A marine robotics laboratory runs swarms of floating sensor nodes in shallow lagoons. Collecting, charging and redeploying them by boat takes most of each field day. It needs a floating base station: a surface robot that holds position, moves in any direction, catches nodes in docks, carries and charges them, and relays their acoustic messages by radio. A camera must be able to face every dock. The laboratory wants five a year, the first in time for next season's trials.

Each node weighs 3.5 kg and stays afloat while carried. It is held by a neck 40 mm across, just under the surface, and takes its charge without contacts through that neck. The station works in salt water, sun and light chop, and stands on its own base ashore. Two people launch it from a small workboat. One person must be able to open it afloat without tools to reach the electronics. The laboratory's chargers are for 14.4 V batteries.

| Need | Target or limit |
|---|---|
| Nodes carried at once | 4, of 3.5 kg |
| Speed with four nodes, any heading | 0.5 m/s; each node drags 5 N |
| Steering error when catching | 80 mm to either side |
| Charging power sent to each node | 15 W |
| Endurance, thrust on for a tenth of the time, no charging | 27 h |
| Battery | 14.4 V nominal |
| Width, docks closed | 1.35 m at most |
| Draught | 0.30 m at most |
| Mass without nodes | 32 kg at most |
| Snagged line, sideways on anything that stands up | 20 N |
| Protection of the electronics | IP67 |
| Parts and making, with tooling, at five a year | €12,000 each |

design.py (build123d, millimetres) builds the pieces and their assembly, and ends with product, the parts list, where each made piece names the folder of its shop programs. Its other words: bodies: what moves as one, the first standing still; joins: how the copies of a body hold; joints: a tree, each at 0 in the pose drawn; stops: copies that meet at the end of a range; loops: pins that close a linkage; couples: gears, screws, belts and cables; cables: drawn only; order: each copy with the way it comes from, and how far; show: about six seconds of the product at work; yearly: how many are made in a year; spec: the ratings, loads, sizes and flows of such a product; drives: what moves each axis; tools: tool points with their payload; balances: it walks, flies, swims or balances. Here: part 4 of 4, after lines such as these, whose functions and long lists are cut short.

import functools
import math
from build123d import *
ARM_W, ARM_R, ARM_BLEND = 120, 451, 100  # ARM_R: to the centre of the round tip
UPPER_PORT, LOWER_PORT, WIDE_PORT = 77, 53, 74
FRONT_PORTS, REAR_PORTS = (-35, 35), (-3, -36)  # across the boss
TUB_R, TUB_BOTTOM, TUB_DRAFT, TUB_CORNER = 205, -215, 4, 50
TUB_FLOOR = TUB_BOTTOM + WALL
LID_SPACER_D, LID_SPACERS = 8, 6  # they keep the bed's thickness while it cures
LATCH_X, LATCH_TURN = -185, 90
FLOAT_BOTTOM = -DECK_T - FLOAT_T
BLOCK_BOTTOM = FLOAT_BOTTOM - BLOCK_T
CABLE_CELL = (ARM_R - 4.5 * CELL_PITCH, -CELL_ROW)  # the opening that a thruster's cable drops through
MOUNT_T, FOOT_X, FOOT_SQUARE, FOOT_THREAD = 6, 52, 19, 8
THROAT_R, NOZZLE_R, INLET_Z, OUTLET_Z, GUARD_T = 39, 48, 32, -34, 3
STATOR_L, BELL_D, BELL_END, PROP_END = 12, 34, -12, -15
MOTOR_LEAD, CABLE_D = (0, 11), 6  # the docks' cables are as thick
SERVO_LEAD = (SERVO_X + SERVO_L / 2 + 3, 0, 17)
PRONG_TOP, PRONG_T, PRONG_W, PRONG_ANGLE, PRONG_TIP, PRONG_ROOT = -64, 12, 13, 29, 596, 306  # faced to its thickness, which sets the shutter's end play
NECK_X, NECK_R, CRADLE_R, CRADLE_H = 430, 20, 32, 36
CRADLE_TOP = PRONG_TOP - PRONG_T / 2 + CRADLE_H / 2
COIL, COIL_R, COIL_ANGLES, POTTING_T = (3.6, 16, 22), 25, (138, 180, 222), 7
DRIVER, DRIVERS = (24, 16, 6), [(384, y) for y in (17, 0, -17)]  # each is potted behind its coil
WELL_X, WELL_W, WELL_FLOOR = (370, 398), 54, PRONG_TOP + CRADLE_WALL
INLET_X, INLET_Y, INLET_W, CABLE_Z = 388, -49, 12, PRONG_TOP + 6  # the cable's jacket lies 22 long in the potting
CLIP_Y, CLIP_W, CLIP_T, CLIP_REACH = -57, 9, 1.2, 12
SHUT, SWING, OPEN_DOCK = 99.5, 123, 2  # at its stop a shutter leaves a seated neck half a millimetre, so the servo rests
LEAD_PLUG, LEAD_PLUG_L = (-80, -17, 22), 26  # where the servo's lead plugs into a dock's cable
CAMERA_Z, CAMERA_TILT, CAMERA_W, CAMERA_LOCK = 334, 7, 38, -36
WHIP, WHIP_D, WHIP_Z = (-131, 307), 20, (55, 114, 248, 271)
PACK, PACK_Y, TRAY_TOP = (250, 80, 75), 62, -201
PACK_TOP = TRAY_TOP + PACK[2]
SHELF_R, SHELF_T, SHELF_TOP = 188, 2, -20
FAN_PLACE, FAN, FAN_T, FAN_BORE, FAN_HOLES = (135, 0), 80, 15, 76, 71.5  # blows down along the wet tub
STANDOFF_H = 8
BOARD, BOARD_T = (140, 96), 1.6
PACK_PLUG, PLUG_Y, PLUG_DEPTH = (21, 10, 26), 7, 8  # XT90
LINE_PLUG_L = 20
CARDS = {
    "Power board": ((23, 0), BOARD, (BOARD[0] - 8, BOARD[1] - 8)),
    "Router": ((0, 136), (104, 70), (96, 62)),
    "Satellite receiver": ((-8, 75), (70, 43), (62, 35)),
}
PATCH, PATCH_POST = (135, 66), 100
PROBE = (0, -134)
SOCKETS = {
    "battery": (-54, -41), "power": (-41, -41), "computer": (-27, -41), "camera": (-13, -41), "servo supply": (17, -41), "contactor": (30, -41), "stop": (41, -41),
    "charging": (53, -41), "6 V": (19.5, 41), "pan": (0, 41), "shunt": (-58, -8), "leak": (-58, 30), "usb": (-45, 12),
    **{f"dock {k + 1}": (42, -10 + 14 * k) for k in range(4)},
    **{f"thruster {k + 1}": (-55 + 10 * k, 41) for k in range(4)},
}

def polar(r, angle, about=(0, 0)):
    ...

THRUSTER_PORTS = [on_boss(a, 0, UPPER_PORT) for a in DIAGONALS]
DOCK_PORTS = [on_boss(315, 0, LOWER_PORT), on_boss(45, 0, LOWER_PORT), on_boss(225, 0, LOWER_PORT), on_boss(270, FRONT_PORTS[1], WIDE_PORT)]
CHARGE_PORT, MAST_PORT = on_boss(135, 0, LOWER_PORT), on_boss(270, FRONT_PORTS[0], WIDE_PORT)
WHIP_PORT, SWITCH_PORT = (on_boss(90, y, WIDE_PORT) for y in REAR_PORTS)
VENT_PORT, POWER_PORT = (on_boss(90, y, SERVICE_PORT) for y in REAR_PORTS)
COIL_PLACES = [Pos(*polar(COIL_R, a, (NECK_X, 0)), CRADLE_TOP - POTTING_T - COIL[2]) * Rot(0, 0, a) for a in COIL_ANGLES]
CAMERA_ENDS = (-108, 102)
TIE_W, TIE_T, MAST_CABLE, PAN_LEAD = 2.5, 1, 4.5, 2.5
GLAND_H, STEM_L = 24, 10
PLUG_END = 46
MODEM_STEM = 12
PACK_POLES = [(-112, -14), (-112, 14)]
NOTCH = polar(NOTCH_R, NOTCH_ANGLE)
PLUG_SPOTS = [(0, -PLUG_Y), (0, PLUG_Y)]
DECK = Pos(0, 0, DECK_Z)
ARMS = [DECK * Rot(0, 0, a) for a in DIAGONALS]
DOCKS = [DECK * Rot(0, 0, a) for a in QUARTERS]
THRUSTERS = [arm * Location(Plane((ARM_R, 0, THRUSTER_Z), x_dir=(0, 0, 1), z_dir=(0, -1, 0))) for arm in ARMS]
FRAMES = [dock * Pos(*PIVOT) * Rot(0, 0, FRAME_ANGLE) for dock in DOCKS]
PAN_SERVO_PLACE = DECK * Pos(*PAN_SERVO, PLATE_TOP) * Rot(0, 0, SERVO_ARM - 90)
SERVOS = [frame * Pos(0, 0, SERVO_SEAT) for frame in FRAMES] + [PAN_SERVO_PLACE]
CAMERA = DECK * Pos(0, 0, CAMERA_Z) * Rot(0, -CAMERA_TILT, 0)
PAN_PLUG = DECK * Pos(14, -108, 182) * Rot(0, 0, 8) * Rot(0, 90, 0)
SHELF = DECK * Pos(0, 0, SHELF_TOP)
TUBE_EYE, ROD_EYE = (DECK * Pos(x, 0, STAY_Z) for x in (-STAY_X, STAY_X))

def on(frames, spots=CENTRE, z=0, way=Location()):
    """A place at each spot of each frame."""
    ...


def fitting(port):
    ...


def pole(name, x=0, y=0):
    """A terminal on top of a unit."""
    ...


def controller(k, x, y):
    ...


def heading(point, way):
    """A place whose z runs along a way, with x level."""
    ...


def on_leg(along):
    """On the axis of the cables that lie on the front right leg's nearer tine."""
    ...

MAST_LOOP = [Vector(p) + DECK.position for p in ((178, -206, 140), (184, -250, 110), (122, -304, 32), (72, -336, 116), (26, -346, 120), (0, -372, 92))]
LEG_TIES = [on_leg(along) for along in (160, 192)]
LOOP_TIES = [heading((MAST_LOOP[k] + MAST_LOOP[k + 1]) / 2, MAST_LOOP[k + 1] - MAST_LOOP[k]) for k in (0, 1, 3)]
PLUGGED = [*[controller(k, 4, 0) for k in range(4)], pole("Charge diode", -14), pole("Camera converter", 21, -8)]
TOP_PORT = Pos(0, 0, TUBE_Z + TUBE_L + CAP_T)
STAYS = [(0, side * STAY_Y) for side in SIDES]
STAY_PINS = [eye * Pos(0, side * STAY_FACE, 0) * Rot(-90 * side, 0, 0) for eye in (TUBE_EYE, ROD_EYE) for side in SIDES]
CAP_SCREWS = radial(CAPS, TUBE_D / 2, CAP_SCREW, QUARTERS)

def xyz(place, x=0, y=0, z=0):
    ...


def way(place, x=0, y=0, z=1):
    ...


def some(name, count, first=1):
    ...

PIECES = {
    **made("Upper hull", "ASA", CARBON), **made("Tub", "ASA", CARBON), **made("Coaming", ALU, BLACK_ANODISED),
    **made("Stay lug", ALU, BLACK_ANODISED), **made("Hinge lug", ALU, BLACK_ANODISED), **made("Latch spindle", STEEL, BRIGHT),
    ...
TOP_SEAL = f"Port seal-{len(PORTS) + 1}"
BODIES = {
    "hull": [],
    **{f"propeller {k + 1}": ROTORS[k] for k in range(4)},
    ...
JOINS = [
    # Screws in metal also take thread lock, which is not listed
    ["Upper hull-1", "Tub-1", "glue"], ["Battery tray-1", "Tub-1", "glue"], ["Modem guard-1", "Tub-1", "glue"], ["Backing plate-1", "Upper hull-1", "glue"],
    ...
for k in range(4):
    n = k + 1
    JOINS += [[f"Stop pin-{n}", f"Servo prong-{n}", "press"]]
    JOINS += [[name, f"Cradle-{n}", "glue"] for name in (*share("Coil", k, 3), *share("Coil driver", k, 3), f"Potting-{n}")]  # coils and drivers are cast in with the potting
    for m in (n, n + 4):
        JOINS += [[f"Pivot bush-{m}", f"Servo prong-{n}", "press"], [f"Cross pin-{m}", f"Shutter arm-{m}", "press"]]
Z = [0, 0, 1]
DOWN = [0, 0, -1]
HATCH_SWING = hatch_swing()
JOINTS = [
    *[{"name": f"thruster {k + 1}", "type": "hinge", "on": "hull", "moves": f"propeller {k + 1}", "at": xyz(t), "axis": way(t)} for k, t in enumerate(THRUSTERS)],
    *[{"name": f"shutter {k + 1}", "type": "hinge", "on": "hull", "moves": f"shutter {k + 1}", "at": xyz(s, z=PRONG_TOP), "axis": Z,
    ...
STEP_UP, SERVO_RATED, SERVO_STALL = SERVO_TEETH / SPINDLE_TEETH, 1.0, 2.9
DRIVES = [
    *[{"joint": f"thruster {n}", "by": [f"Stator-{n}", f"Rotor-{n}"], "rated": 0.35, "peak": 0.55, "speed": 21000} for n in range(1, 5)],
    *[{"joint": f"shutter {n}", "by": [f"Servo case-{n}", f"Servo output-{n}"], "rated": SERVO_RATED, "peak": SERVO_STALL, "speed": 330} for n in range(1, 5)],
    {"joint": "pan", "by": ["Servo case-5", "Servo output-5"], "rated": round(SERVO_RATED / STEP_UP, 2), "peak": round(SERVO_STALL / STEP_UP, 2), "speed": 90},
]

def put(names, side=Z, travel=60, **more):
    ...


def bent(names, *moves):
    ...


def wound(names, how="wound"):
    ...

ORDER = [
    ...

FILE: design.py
    put("@shelf", Z, 160), put(some("Shelf screw", 4), Z, 160), put(some("Pack plug", 2)), put(some("Line plug", len(PLUGGED))),
    {"group": "handle", "steps": [put("Latch spindle-1"), wound("Latch seal-1", "opened"), put("Latch handle-1"), put("Handle pin-1", [0, 1, 0], 40)]},
    {"group": "housing", "steps": [put("Latch housing-1"), put("Housing seal-1", DOWN, 30)]},
    {"group": "pane", "steps": [put("Lid-1"), put("@housing"), put("Housing washer-1", DOWN), put("Housing nut-1", DOWN), put("@handle", Z, 80), put("Latch pin-1", [0, 1, 0], 30)]},
    {"group": "lid", "steps": [
        put("Lid ring-1"), put(some("Hinge lug", 2) + some("Stay lug", 2), DOWN), put(some("Hinge screw", 8), DOWN),
        put(some("Lid spacer", LID_SPACERS)), put("@pane", Z, 80), wound("Lid sealant-1", "poured"), put("Lid cord-1", DOWN),
        put("Dog jam nut-1", DOWN), put("Latch dog-1", DOWN), put("Dog nut-1", DOWN),
        *[step for n in (1, 2) for step in (put([f"Stay tube-{n}", f"Stay rod-{n}"], DOWN), put(f"Stay screw-{n}", way(STAY_PINS[n - 1]), 30))]]},
    bent("@lid", [12, 0, 0], [0, 0, 80]), put("Hinge pin-1", [0, -1, 0], 30), put("Hinge pin-2", [0, 1, 0], 30),
    *[put(f"Stay screw-{n}", way(STAY_PINS[n - 1]), 30) for n in (3, 4)],  # the rods are screwed on with the hatch open
    {"group": "tube", "steps": [
        put("Base cap-1"), put("Spindle-1", DOWN), put(some("Spindle screw", 3), DOWN), wound("Cap seal-1", "opened"), put("Camera holder-1"), put(some("Holder screw", 2), Z, 260),
        put("Camera-1", [1, 0, 0]), put(some("Camera screw", 2), [0, -1, 0]), put(some("Camera screw", 2, 3), [0, 1, 0]), put("Camera tube-1", Z, 290),
        {"group": "top cap", "steps": [put("Top cap-1"), wound("Cap seal-2", "opened"), put(TOP_SEAL), put("Top gland-1")]}, put("@top cap"),
        *[put(screw, way(place)) for screw, place in zip(some("Cap screw", 8), CAP_SCREWS)]]},
    {"group": "bearing holder", "steps": [put("Bearing holder-1"), put(["Bearing outer ring-2", "Bearing inner ring-2"], DOWN)]},
    {"group": "mast", "steps": [
        put("Pan plate-1"), put(["Bearing outer ring-1", "Bearing inner ring-1"]), put(some("Mast leg", 4), DOWN), put(some("Leg screw", 8), DOWN),
        put(["Servo case-5", "Servo output-5"]), put(some("Pan servo screw", 4)),
        put("@tube", Z, 80), put("Pan sleeve-1", DOWN), put("Spindle pulley-1", DOWN), put("Set screw-5", [1, 0, 0], 30), put("Pan sleeve-2", DOWN),
        wound("Belt-1"), put("Servo pulley-1", DOWN), put("Horn screw-5", DOWN),  # the servo is then slid outward, to tension the belt
        put(some("Pan spacer", 3), DOWN), put("@bearing holder", DOWN), put(some("Spacer screw", 3), DOWN), wound("Circlip-1", "opened")]},
    put("@mast"), put(some("Ring screw", 8)), put("Mast plug-1", way(DECK * MAST_PORT), 30),
    put(some("Lead plug", 5)),  # these come on their cables
    wound(some("Leg tie", 2) + some("Loop tie", 3), "tied"),
]


def cable(d, finish, corners, bodies=(), widest=None):
    """Straight runs between corners, each taken in the widest bend that fits; its first corners move with these bodies, the others with the hull."""
    bodies = [*bodies, *["hull"] * len(corners)]
    runs = [b - a for a, b in zip(corners, corners[1:])]
    ways = [run.normalized() for run in runs]
    halves = [0, *[math.tan(math.radians(a.get_angle(b)) / 2) for a, b in zip(ways, ways[1:])], 0]
    radii = [run.length / (a + b + 1e-9) for run, a, b in zip(runs, halves, halves[1:])]
    points = [(corners[0], ways[0], bodies[0])]
    for k in range(1, len(runs)):
        back = halves[k] * min(radii[k - 1], radii[k], widest or 15 * d)
        points += [(corners[k] - ways[k - 1] * back, ways[k - 1], bodies[k]), (corners[k] + ways[k] * back, ways[k], bodies[k])]
    points.append((corners[-1], ways[-1], bodies[len(runs)]))
    kept = [p for p, q in zip(points, points[1:]) if (q[0] - p[0]).length > 0.5] + points[-1:]
    return {"d": d, "finish": finish, "through": [[body, [round(v, 2) for v in p], [round(v, 4) for v in w]] for p, w, body in kept]}


def at(place, *points):
    return [(place * Pos(*point)).position for point in points]


def gland(port):
    return at(fitting(port), (0, 0, -STEM_L - 2), (0, 0, GLAND_H))


def pin(name, x=0, y=0, z=0):
    return CARDS[name][0][0] + x, CARDS[name][0][1] + y, STANDOFF_H - SHELF_T + BOARD_T + z


def socket(name, x=0):
    return pin("Power board", SOCKETS[name][0] + x, SOCKETS[name][1], 11 if name in HEAVY_SOCKETS else 7)


def rise(terminal, height, *via):
    """Up from a terminal on the shelf, through its plug if it has one, and on at that height."""
    plug = [(*terminal[:2], terminal[2] + LINE_PLUG_L + 3)] if terminal in PLUGGED else []
    return at(SHELF, terminal, *plug, *[(x, y, height) for x, y in (terminal[:2], *via)])


def lead(d, finish, start, end, height, *via):
    return cable(d, finish, rise(start, height, *via) + rise(end, height)[::-1])


def from_below(d, finish, below, angle, end, height, *via):
    """Up through the shelf's grommet, at an angle round its rim."""
    x, y = polar(9, angle, NOTCH)
    return cable(d, finish, at(DECK, *below) + at(SHELF, (x, y, -26)) + rise((x, y, -6), height, *via) + rise(end, height)[::-1])


def from_port(d, finish, port, start, end, *via):
    """From the back of a socket in the hull's wall, level with it."""
    back, inside = at(fitting(port), start, (*start[:2], start[2] - 25))
    height = inside.Z - SHELF.position.Z
    return cable(d, finish, [back, inside] + rise(end, height, *via[::-1])[::-1])


def thruster_cable(k):
    x, y = CABLE_CELL
    return cable(CABLE_D, CABLE_BLACK, rise(controller(k, 4, 0), UPPER_PORT - SHELF_TOP - 4) + gland(THRUSTER_PORTS[k])
                 + at(ARMS[k], (x - 3, 0, UPPER_PORT + 2), (x, y, 40), (x, y, 5), (x, y, FLOAT_BOTTOM), (x, y, BLOCK_BOTTOM - 6), (ARM_R - 50, -40, BLOCK_BOTTOM - 6))
                 + at(THRUSTERS[k], (FOOT_X - 10, MOTOR_LEAD[1] + 8, 74), (*MOTOR_LEAD, 72), (*MOTOR_LEAD, INLET_Z + 15), (*MOTOR_LEAD, STATOR_L / 2)))


def dock_cable(k, height, inside, outside):
    x, y, z = LEAD_PLUG
    before, behind = at(fitting(DOCK_PORTS[k]), (0, 0, -37), (0, 0, GLAND_H + 19))
    return cable(CABLE_D, CABLE_BLACK, rise(socket(f"dock {k + 1}"), height, *inside) + [before, *gland(DOCK_PORTS[k]), behind] + at(DECK, *outside)
                 + at(FRAMES[k], (x - 22, y, z), LEAD_PLUG, (x + LEAD_PLUG_L, y, z), (30, y - 2, z - 4), (30, y - 4, -46), (-60, y - 2, -46))
                 + at(DOCKS[k], *[(INLET_X, along, CABLE_Z) for along in (CLIP_Y - 30, CLIP_Y - CLIP_W, DRIVERS[2][1] - DRIVER[1] / 2)]))


def driver_leads(k):
    """From driver to driver, and from each to its coil, all cast into the potting."""
    top, over = WELL_FLOOR + DRIVER[2], COIL[2] + POTTING_T / 2
    feeds = [at(DOCKS[k], (x - 6, y + 3, top - 2), (x - 6, next_y - 3, top - 2)) for (x, y), (_, next_y) in zip(DRIVERS[:0:-1], DRIVERS[1::-1])]
    coils = [at(DOCKS[k], (x + DRIVER[0] / 2 - 1.5, y, CRADLE_TOP - POTTING_T / 2 - 0.7)) + at(DOCKS[k] * place, (0, 0, over - 0.7), (0, 0, COIL[2] - 1))
             for (x, y), place in zip(DRIVERS, COIL_PLACES)]
    return [cable(1.2, RED, corners) for corners in feeds + coils]


def mast_bundle(aside):
    """Down the leg, and in a loop that lets the hatch open; aside from the middle of the ties."""
    def through(tie):
        return at(tie, (aside, 0, -3), (aside, 0, 3))

    leg = [*at(on_leg(128), (aside, 0, 0)), *through(LEG_TIES[0]), *through(LEG_TIES[1]), *at(on_leg(214), (aside, 0, 0))]
    ends = [leg[-1], *MAST_LOOP, fitting(MAST_PORT).position]
    a, b, c, d, e, f = [at(heading(corner, after - before), (aside, 0, 0)) for before, corner, after in zip(ends, ends[1:], ends[2:])]
    return leg + a + through(LOOP_TIES[0]) + b + through(LOOP_TIES[1]) + c + d + through(LOOP_TIES[2]) + e + f


def servo_lead(k):
    x, y, z = LEAD_PLUG
    return cable(2.5, ORANGE, at(SERVOS[k], SERVO_LEAD, (34, 0, SERVO_LEAD[2] + 1), (60, 2, -8), (46, -18, -44), (6, -34, -34))
                 + at(FRAMES[k], (x + LEAD_PLUG_L + 16, y - 4, z + 1), (x + LEAD_PLUG_L - 2, y - 4, z + 1)))


def pack_plug(k, n):
    x, y, z = pole("Pack socket", (-5.5, 5.5)[n], PLUG_SPOTS[k][1])
    return x, y, z - PLUG_DEPTH + PACK_PLUG[2]


def pack_pole(k, n, height=0):
    return PACK_POLES[n][0], (-PACK_Y, PACK_Y)[k] + PACK_POLES[n][1], PACK_TOP + 5 + height


CABLE_BLACK, RED, ORANGE, GREY, BLUE = "black rubber", "#b3201c plastic", "#e8821e plastic", "#8a8c90 plastic", "#2d62b5 plastic"
HEAVY_SOCKETS = ("battery", "power", "computer", "camera", "servo supply", "charging", "6 V", "pan", "stop", *[f"dock {k + 1}" for k in range(4)])
CAMERA_LEAD = at(CAMERA, (CAMERA_ENDS[1] * math.tan(math.radians(CAMERA_TILT)), 0, CAMERA_ENDS[1])) + at(fitting(TOP_PORT), (0, 0, GLAND_H))
USB = pin("Power board", *SOCKETS["usb"], 6)
CABLES = [
    # Outside
    *[thruster_cable(k) for k in range(4)],
    dock_cable(0, 44, [(175, -120)], [(300, -200, 52), (345, -160, 58)]),
    dock_cable(1, 46, [(190, 20), (190, 126)], [(200, 300, 52), (160, 345, 58)]),
    dock_cable(2, 76, [(150, 0), (150, -85), (60, -196), (-90, -200)], [(-295, -180, 50), (-335, -100, 45), (-365, -5, 45)]),
    dock_cable(3, 96, [(110, -10), (45, -120)], [(0, -335, 40), (-70, -322, 26), (-105, -340, 34)]),
    *[servo_lead(k) for k in range(4)],
    *[link for k in range(4) for link in driver_leads(k)],
    cable(MAST_CABLE, CABLE_BLACK, CAMERA_LEAD + at(DECK, (0, 0, 532), (4, 62, 524), (6, 62, 400), (10, 66, 240), (84, 100, 215), (100, 0, 218), (60, -80, 190))
          + mast_bundle(PAN_LEAD / 2) + at(fitting(MAST_PORT), (0, 0, PLUG_END + 44), (0, 0, PLUG_END)), ["camera"] * 2 + ["hatch"] * 13),
    cable(PAN_LEAD, ORANGE, at(PAN_SERVO_PLACE, SERVO_LEAD, (36, 0, SERVO_LEAD[2])) + at(DECK, (-100, -52, 196), (-69, -92, 190), (-30, -116, 160))
          + at(PAN_PLUG, (0, 0, -16), (0, 0, 0), (0, 0, LEAD_PLUG_L / 2)), ["hatch"] * 8),
    cable(PAN_LEAD, RED, at(PAN_PLUG, (0, 0, LEAD_PLUG_L / 2), (0, 0, LEAD_PLUG_L + 2), (0, 0, LEAD_PLUG_L + 16)) + mast_bundle(-MAST_CABLE / 2)
          + at(fitting(MAST_PORT), (3.6, 0, PLUG_END + 40), (3.6, 0, PLUG_END)), ["hatch"] * 9, 15 * MAST_CABLE),
    cable(5, CABLE_BLACK, rise(pin("Router", 0, 8, 5), 92) + gland(WHIP_PORT) + at(DECK, (-REAR_PORTS[0], 332, 76), (-60, 320, 20), (*WHIP, 20), (*WHIP, WHIP_Z[0] - 8))),
    # Battery and thrusters
    from_below(5, RED, [pack_pole(0, 0), pack_pole(0, 0, 24)], 316, pack_plug(0, 0), 50),
    from_below(5, CABLE_BLACK, [pack_pole(0, 1), pack_pole(0, 1, 16), (*polar(9, 268, NOTCH), PACK_TOP + 21)], 268, pack_plug(0, 1), 62),
    from_below(5, RED, [pack_pole(1, 0), pack_pole(1, 0, 30), (-146, -60, -80)], 52, pack_plug(1, 0), 50),
    from_below(5, CABLE_BLACK, [pack_pole(1, 1), pack_pole(1, 1, 30), (-124, 44, -90), (-155, -58, -80)], 100, pack_plug(1, 1), 62),
    lead(6.5, RED, pole("Pack socket", 16, -10), pole("Main fuse", -20), 44),
    lead(6.5, CABLE_BLACK, pole("Pack socket", 16), pole("Shunt", -16), 58),
    lead(6.5, RED, pole("Main fuse", 22, -5), pole("Contactor", -14, -8), 66),
    lead(6.5, RED, pole("Contactor", 15, -4), pole("Fuse block", 18, -7), 66),
    lead(6.5, CABLE_BLACK, pole("Shunt", 16), pole("Fuse block", -12, -7), 46),
    lead(5, CABLE_BLACK, pole("Fuse block", 28, 7), controller(0, 0, -16), 98, (190, -60), (184, 70)),
    lead(5, CABLE_BLACK, pole("Fuse block", -28, -7), controller(1, 0, 16), 56, (-120, -172), (-196, -60), (-196, 50)),
    lead(5, CABLE_BLACK, pole("Fuse block", -36, -7), controller(2, 8, 16), 38, (-108, -176)),
    lead(5, CABLE_BLACK, pole("Fuse block", 36, -7), controller(3, 0, -16), 40),
    *[lead(2, GREY, socket(f"thruster {k + 1}"), controller(k, -5, side), height, *via)
      for k, (side, height, via) in enumerate(((14, 34, [(-10, 102)]), (-14, 42, []), (-14, 72, []), (14, 52, [])))],
    from_port(5.5, CABLE_BLACK, CHARGE_PORT, (0, 0, -STEM_L - 3), pole("Charge diode", -14)),
    lead(3.5, RED, pole("Charge diode", 14, 4), pole("Feed fuses", -10, 6), 68, (-184, 40), (-184, -98), (-110, -160), (0, -86)),
    lead(3.5, CABLE_BLACK, pole("Charge diode", 14, -4), pole("Fuse block", -20, -7), 64, (-182, 36), (-182, -98), (-110, -162)),
    # Power board and converters
    lead(4.5, RED, pole("Main fuse", 20, 4), pole("Feed fuses", 0, 2), 86, (8, -120)),
    lead(3.5, RED, pole("Feed fuses", 10, 6), socket("battery", 2.5), 48, (50, -100), (-20, -100)),
    lead(3.5, CABLE_BLACK, pole("Fuse block", 37, 7), socket("battery", -2.5), 48, (48, -104), (-24, -104)),
    from_port(5.5, RED, POWER_PORT, (0, 0, -30), socket("power"), (-22, 180), (-22, 100)),
    lead(5, RED, pole("Fuse block", 8, 7), socket("charging"), 76),
    lead(2, GREY, pole("Shunt"), socket("shunt"), 30, (-10, -50), (-10, -20)),
    lead(2.5, GREY, socket("contactor"), pole("Contactor", 6, 10), 60),
    from_port(3, GREY, SWITCH_PORT, (0, 0, -30), socket("stop"), (30, 150), (30, 0)),
    lead(3.5, RED, socket("computer"), pole("Computer converter", 21), 38),
    lead(3.5, CABLE_BLACK, pole("Computer converter", -21), pole("Computer", 45, -30), 66),
    lead(3.5, RED, socket("camera"), pole("Camera converter", -21), 38),
    lead(3, CABLE_BLACK, pole("Camera converter", 21, 8), pin("Router", -8, -8, 5), 64),
    from_port(3, CABLE_BLACK, MAST_PORT, (4, 0, -STEM_L - 3), pole("Camera converter", 21, -8)),
    lead(4, RED, socket("servo supply"), pole("Servo converter", -21), 40),
    lead(4, RED, pole("Servo converter", 21), socket("6 V"), 46),
    lead(2, RED, pole("Camera converter", 21), (FAN_PLACE[0], FAN_PLACE[1] - FAN / 2 + 1, FAN_T), 32),
    from_port(2.5, ORANGE, MAST_PORT, (0, 4, -STEM_L - 3), socket("pan"), (23, 0)),
    from_below(2, BLUE, [(*PROBE, TUB_FLOOR + 6), (*PROBE, -80), (-80, -134, -76), (-120, -92, -70)], 4, socket("leak"), 90),
    # Data
    cable(3.5, GREY, at(SHELF, USB, (USB[0] - 22, *USB[1:]), (USB[0] - 22, USB[1], 72)) + rise(pole("Computer", 38, USB[1]), 72)[::-1]),
    from_port(3.5, GREY, MAST_PORT, (-4, 0, -STEM_L - 3), pole("Computer", 45, -14)),
    from_below(4, CABLE_BLACK, [(0, 0, TUB_BOTTOM + MODEM_STEM), (0, 0, -68), (-160, -30, -68)], 148, pole("Computer", -48, -30), 70),
    lead(3, GREY, pole("Inertial unit"), pole("Computer", 45, 24), 126),
    lead(3, GREY, pin("Satellite receiver", -28, 0, 4), pole("Computer", 45, 36), 66),
    lead(5, BLUE, pin("Router", -32, 0, 14), pole("Computer", 20, 47), 76),
    cable(2.5, CABLE_BLACK, at(SHELF, (PATCH[0] - 14, PATCH[1], PATCH_POST), (PATCH[0] - 14, PATCH[1], 40)) + rise(pin("Satellite receiver", 28, 0, 8), 40, (58, 56))[::-1]),
]


def spun(*turns):
    """Where the four propellers stand, in turns; neighbours are of opposite hands."""
    return {f"thruster {k + 1}": 360 * n for k, n in enumerate(turns)}


product = {
    "name": "Floating swarm base station",
    "yearly": 5,
    "pieces": PIECES,
    "bodies": BODIES,
    "joins": JOINS,
    "joints": JOINTS,
    "couples": [{"follows": "pan servo", "drive": "pan", "between": ["Servo pulley-1", "Spindle pulley-1"], "belt": "Belt-1"}],
    "stops": [{"joint": f"shutter {k + 1}", "at": end, "between": [f"Shutter arm-{k + 1}", f"Stop pin-{k + 1}"]} for k in range(4) for end in JOINTS[4 + k]["range"]]
    + [{"joint": "latch", "at": end, "between": ["Latch pin-1", "Latch housing-1"]} for end in (0, LATCH_TURN)]
    + [{"joint": "hatch", "at": HATCH_SWING, "between": ["Stay rod-1", "Stay tube-1"]}],
    "loops": [{"between": [f"stay rod {n}", "hull"], "at": xyz(eye), "axis": [0, 1, 0]} for n, eye in enumerate(on(ROD_EYE, STAYS), 1)],
    "drives": DRIVES,
    # A node floats while it is carried: the dock tows its mass, at 0.5 m/s at most, and doesn't lift it
    "tools": [{"on": f"Cradle-{k + 1}", "at": xyz(dock, NECK_X, 0, PRONG_TOP - PRONG_T / 2), "payload_kg": 3.5} for k, dock in enumerate(DOCKS)],
    "balances": True,  # it floats, about 35 under the deck's top
    # Rails: battery 14.4 V (10.5 to 16 V) from two packs, each with its 50 A fuse, 6 mm2 leads and keyed plug, through the 80 A main fuse and, in the minus lead, the shunt.
    #   Behind the contactor and the fuse block: thrust 14.4 V 60 A, fused 20 A a thruster; node charging 96 W, 9.1 A at 10.5 V, fused 15 A, and 4 A a dock on the power board.
    #   The charging jack joins behind the main fuse, through the diode and a feed fuse of 20 A, so its pins are dead from inside.
    #   The other feed fuse supplies the power board, 14 A at most; a twisted pair runs from its socket "power" to the power switch.
    #   Computer 19 V 3 A; camera, router and fan 12 V 3 A; servos 6 V 15 A, fused 4 A each; each rail from its converter.
    #   Logic 5 V, and 12 V 0.2 A for the coils of contactor and relay, from the power board's regulators; USB 5 V from the computer.
    # A lead with several cores, plus and minus among them, is drawn as one cable
    # Thrusters 1 to 4 (15 A, sensorless, no brake): motor controllers 1 to 4 by a line plug and 3 x 1.5 mm2 through the upper glands; pulses from the sockets "thruster 1" to "thruster 4".
    # Docks 1 to 4: sockets "dock 1" to "dock 4" and 5 x 0.5 mm2. Three cores reach the shutter's servo (3 A, own potentiometer) by the orange lead from its plug;
    #   two, switched on the board, reach the three drivers in the cradle (2.3 A at most).
    # Pan servo (3 A, own potentiometer): socket "pan" through the mast socket. Camera: 12 V and USB through the mast socket; its cable twists above the top gland.
    # Stop switch: socket "stop", in series with the coils of contactor and relay, so that it cuts thrusters, servos and charging coils.
    #   The controller's watchdog drops only the contactor: the shutters keep their nodes.
    #   The plugs of the stop switch (locking VH, 2 poles) and of the contactor's coil (XH, 3 poles) each fit their own socket only.
    # Shunt and leak probe: sockets "shunt" and "leak". Inertial unit, satellite receiver, acoustic modem and power board: the computer's USB. Whip: the router, by coaxial cable.
    "cables": CABLES,
    "order": ORDER,
    "show": [
        {"move": {"pan": -90, **spun(1, -1, 1, -1)}, "seconds": 1},
        {"move": {"pan": 0, **spun(-1, 1, 3, -3)}, "seconds": 1.2},
        {"move": {"shutter 3": SWING}, "seconds": 0.8},
        {"move": {"pan": 90, "shutter 4": -SWING, **spun(1, 3, 1, -5)}, "seconds": 1.2},
        {"move": {"pan": -180, "shutter 1": -SWING, "shutter 2": -SWING, "shutter 4": 0, **spun(3, 1, 3, -7)}, "seconds": 3},
    ],
    # Mass and IP number are estimates; the 27 hours are 1440 Wh at 52 W: 46 W of electronics, and 60 W of thrust for a tenth of the time, with no node charging
    "spec": {"grams": 25000, "volts": 14.4, "ip": 67, "run_hours": 27,
             "loads": [{"joint": "shutter 1", "newton_metres": SERVO_STALL}, {"on": "Nozzle-1", "newtons": 35, "way": way(THRUSTERS[0]), "at": xyz(THRUSTERS[0])}]},
}
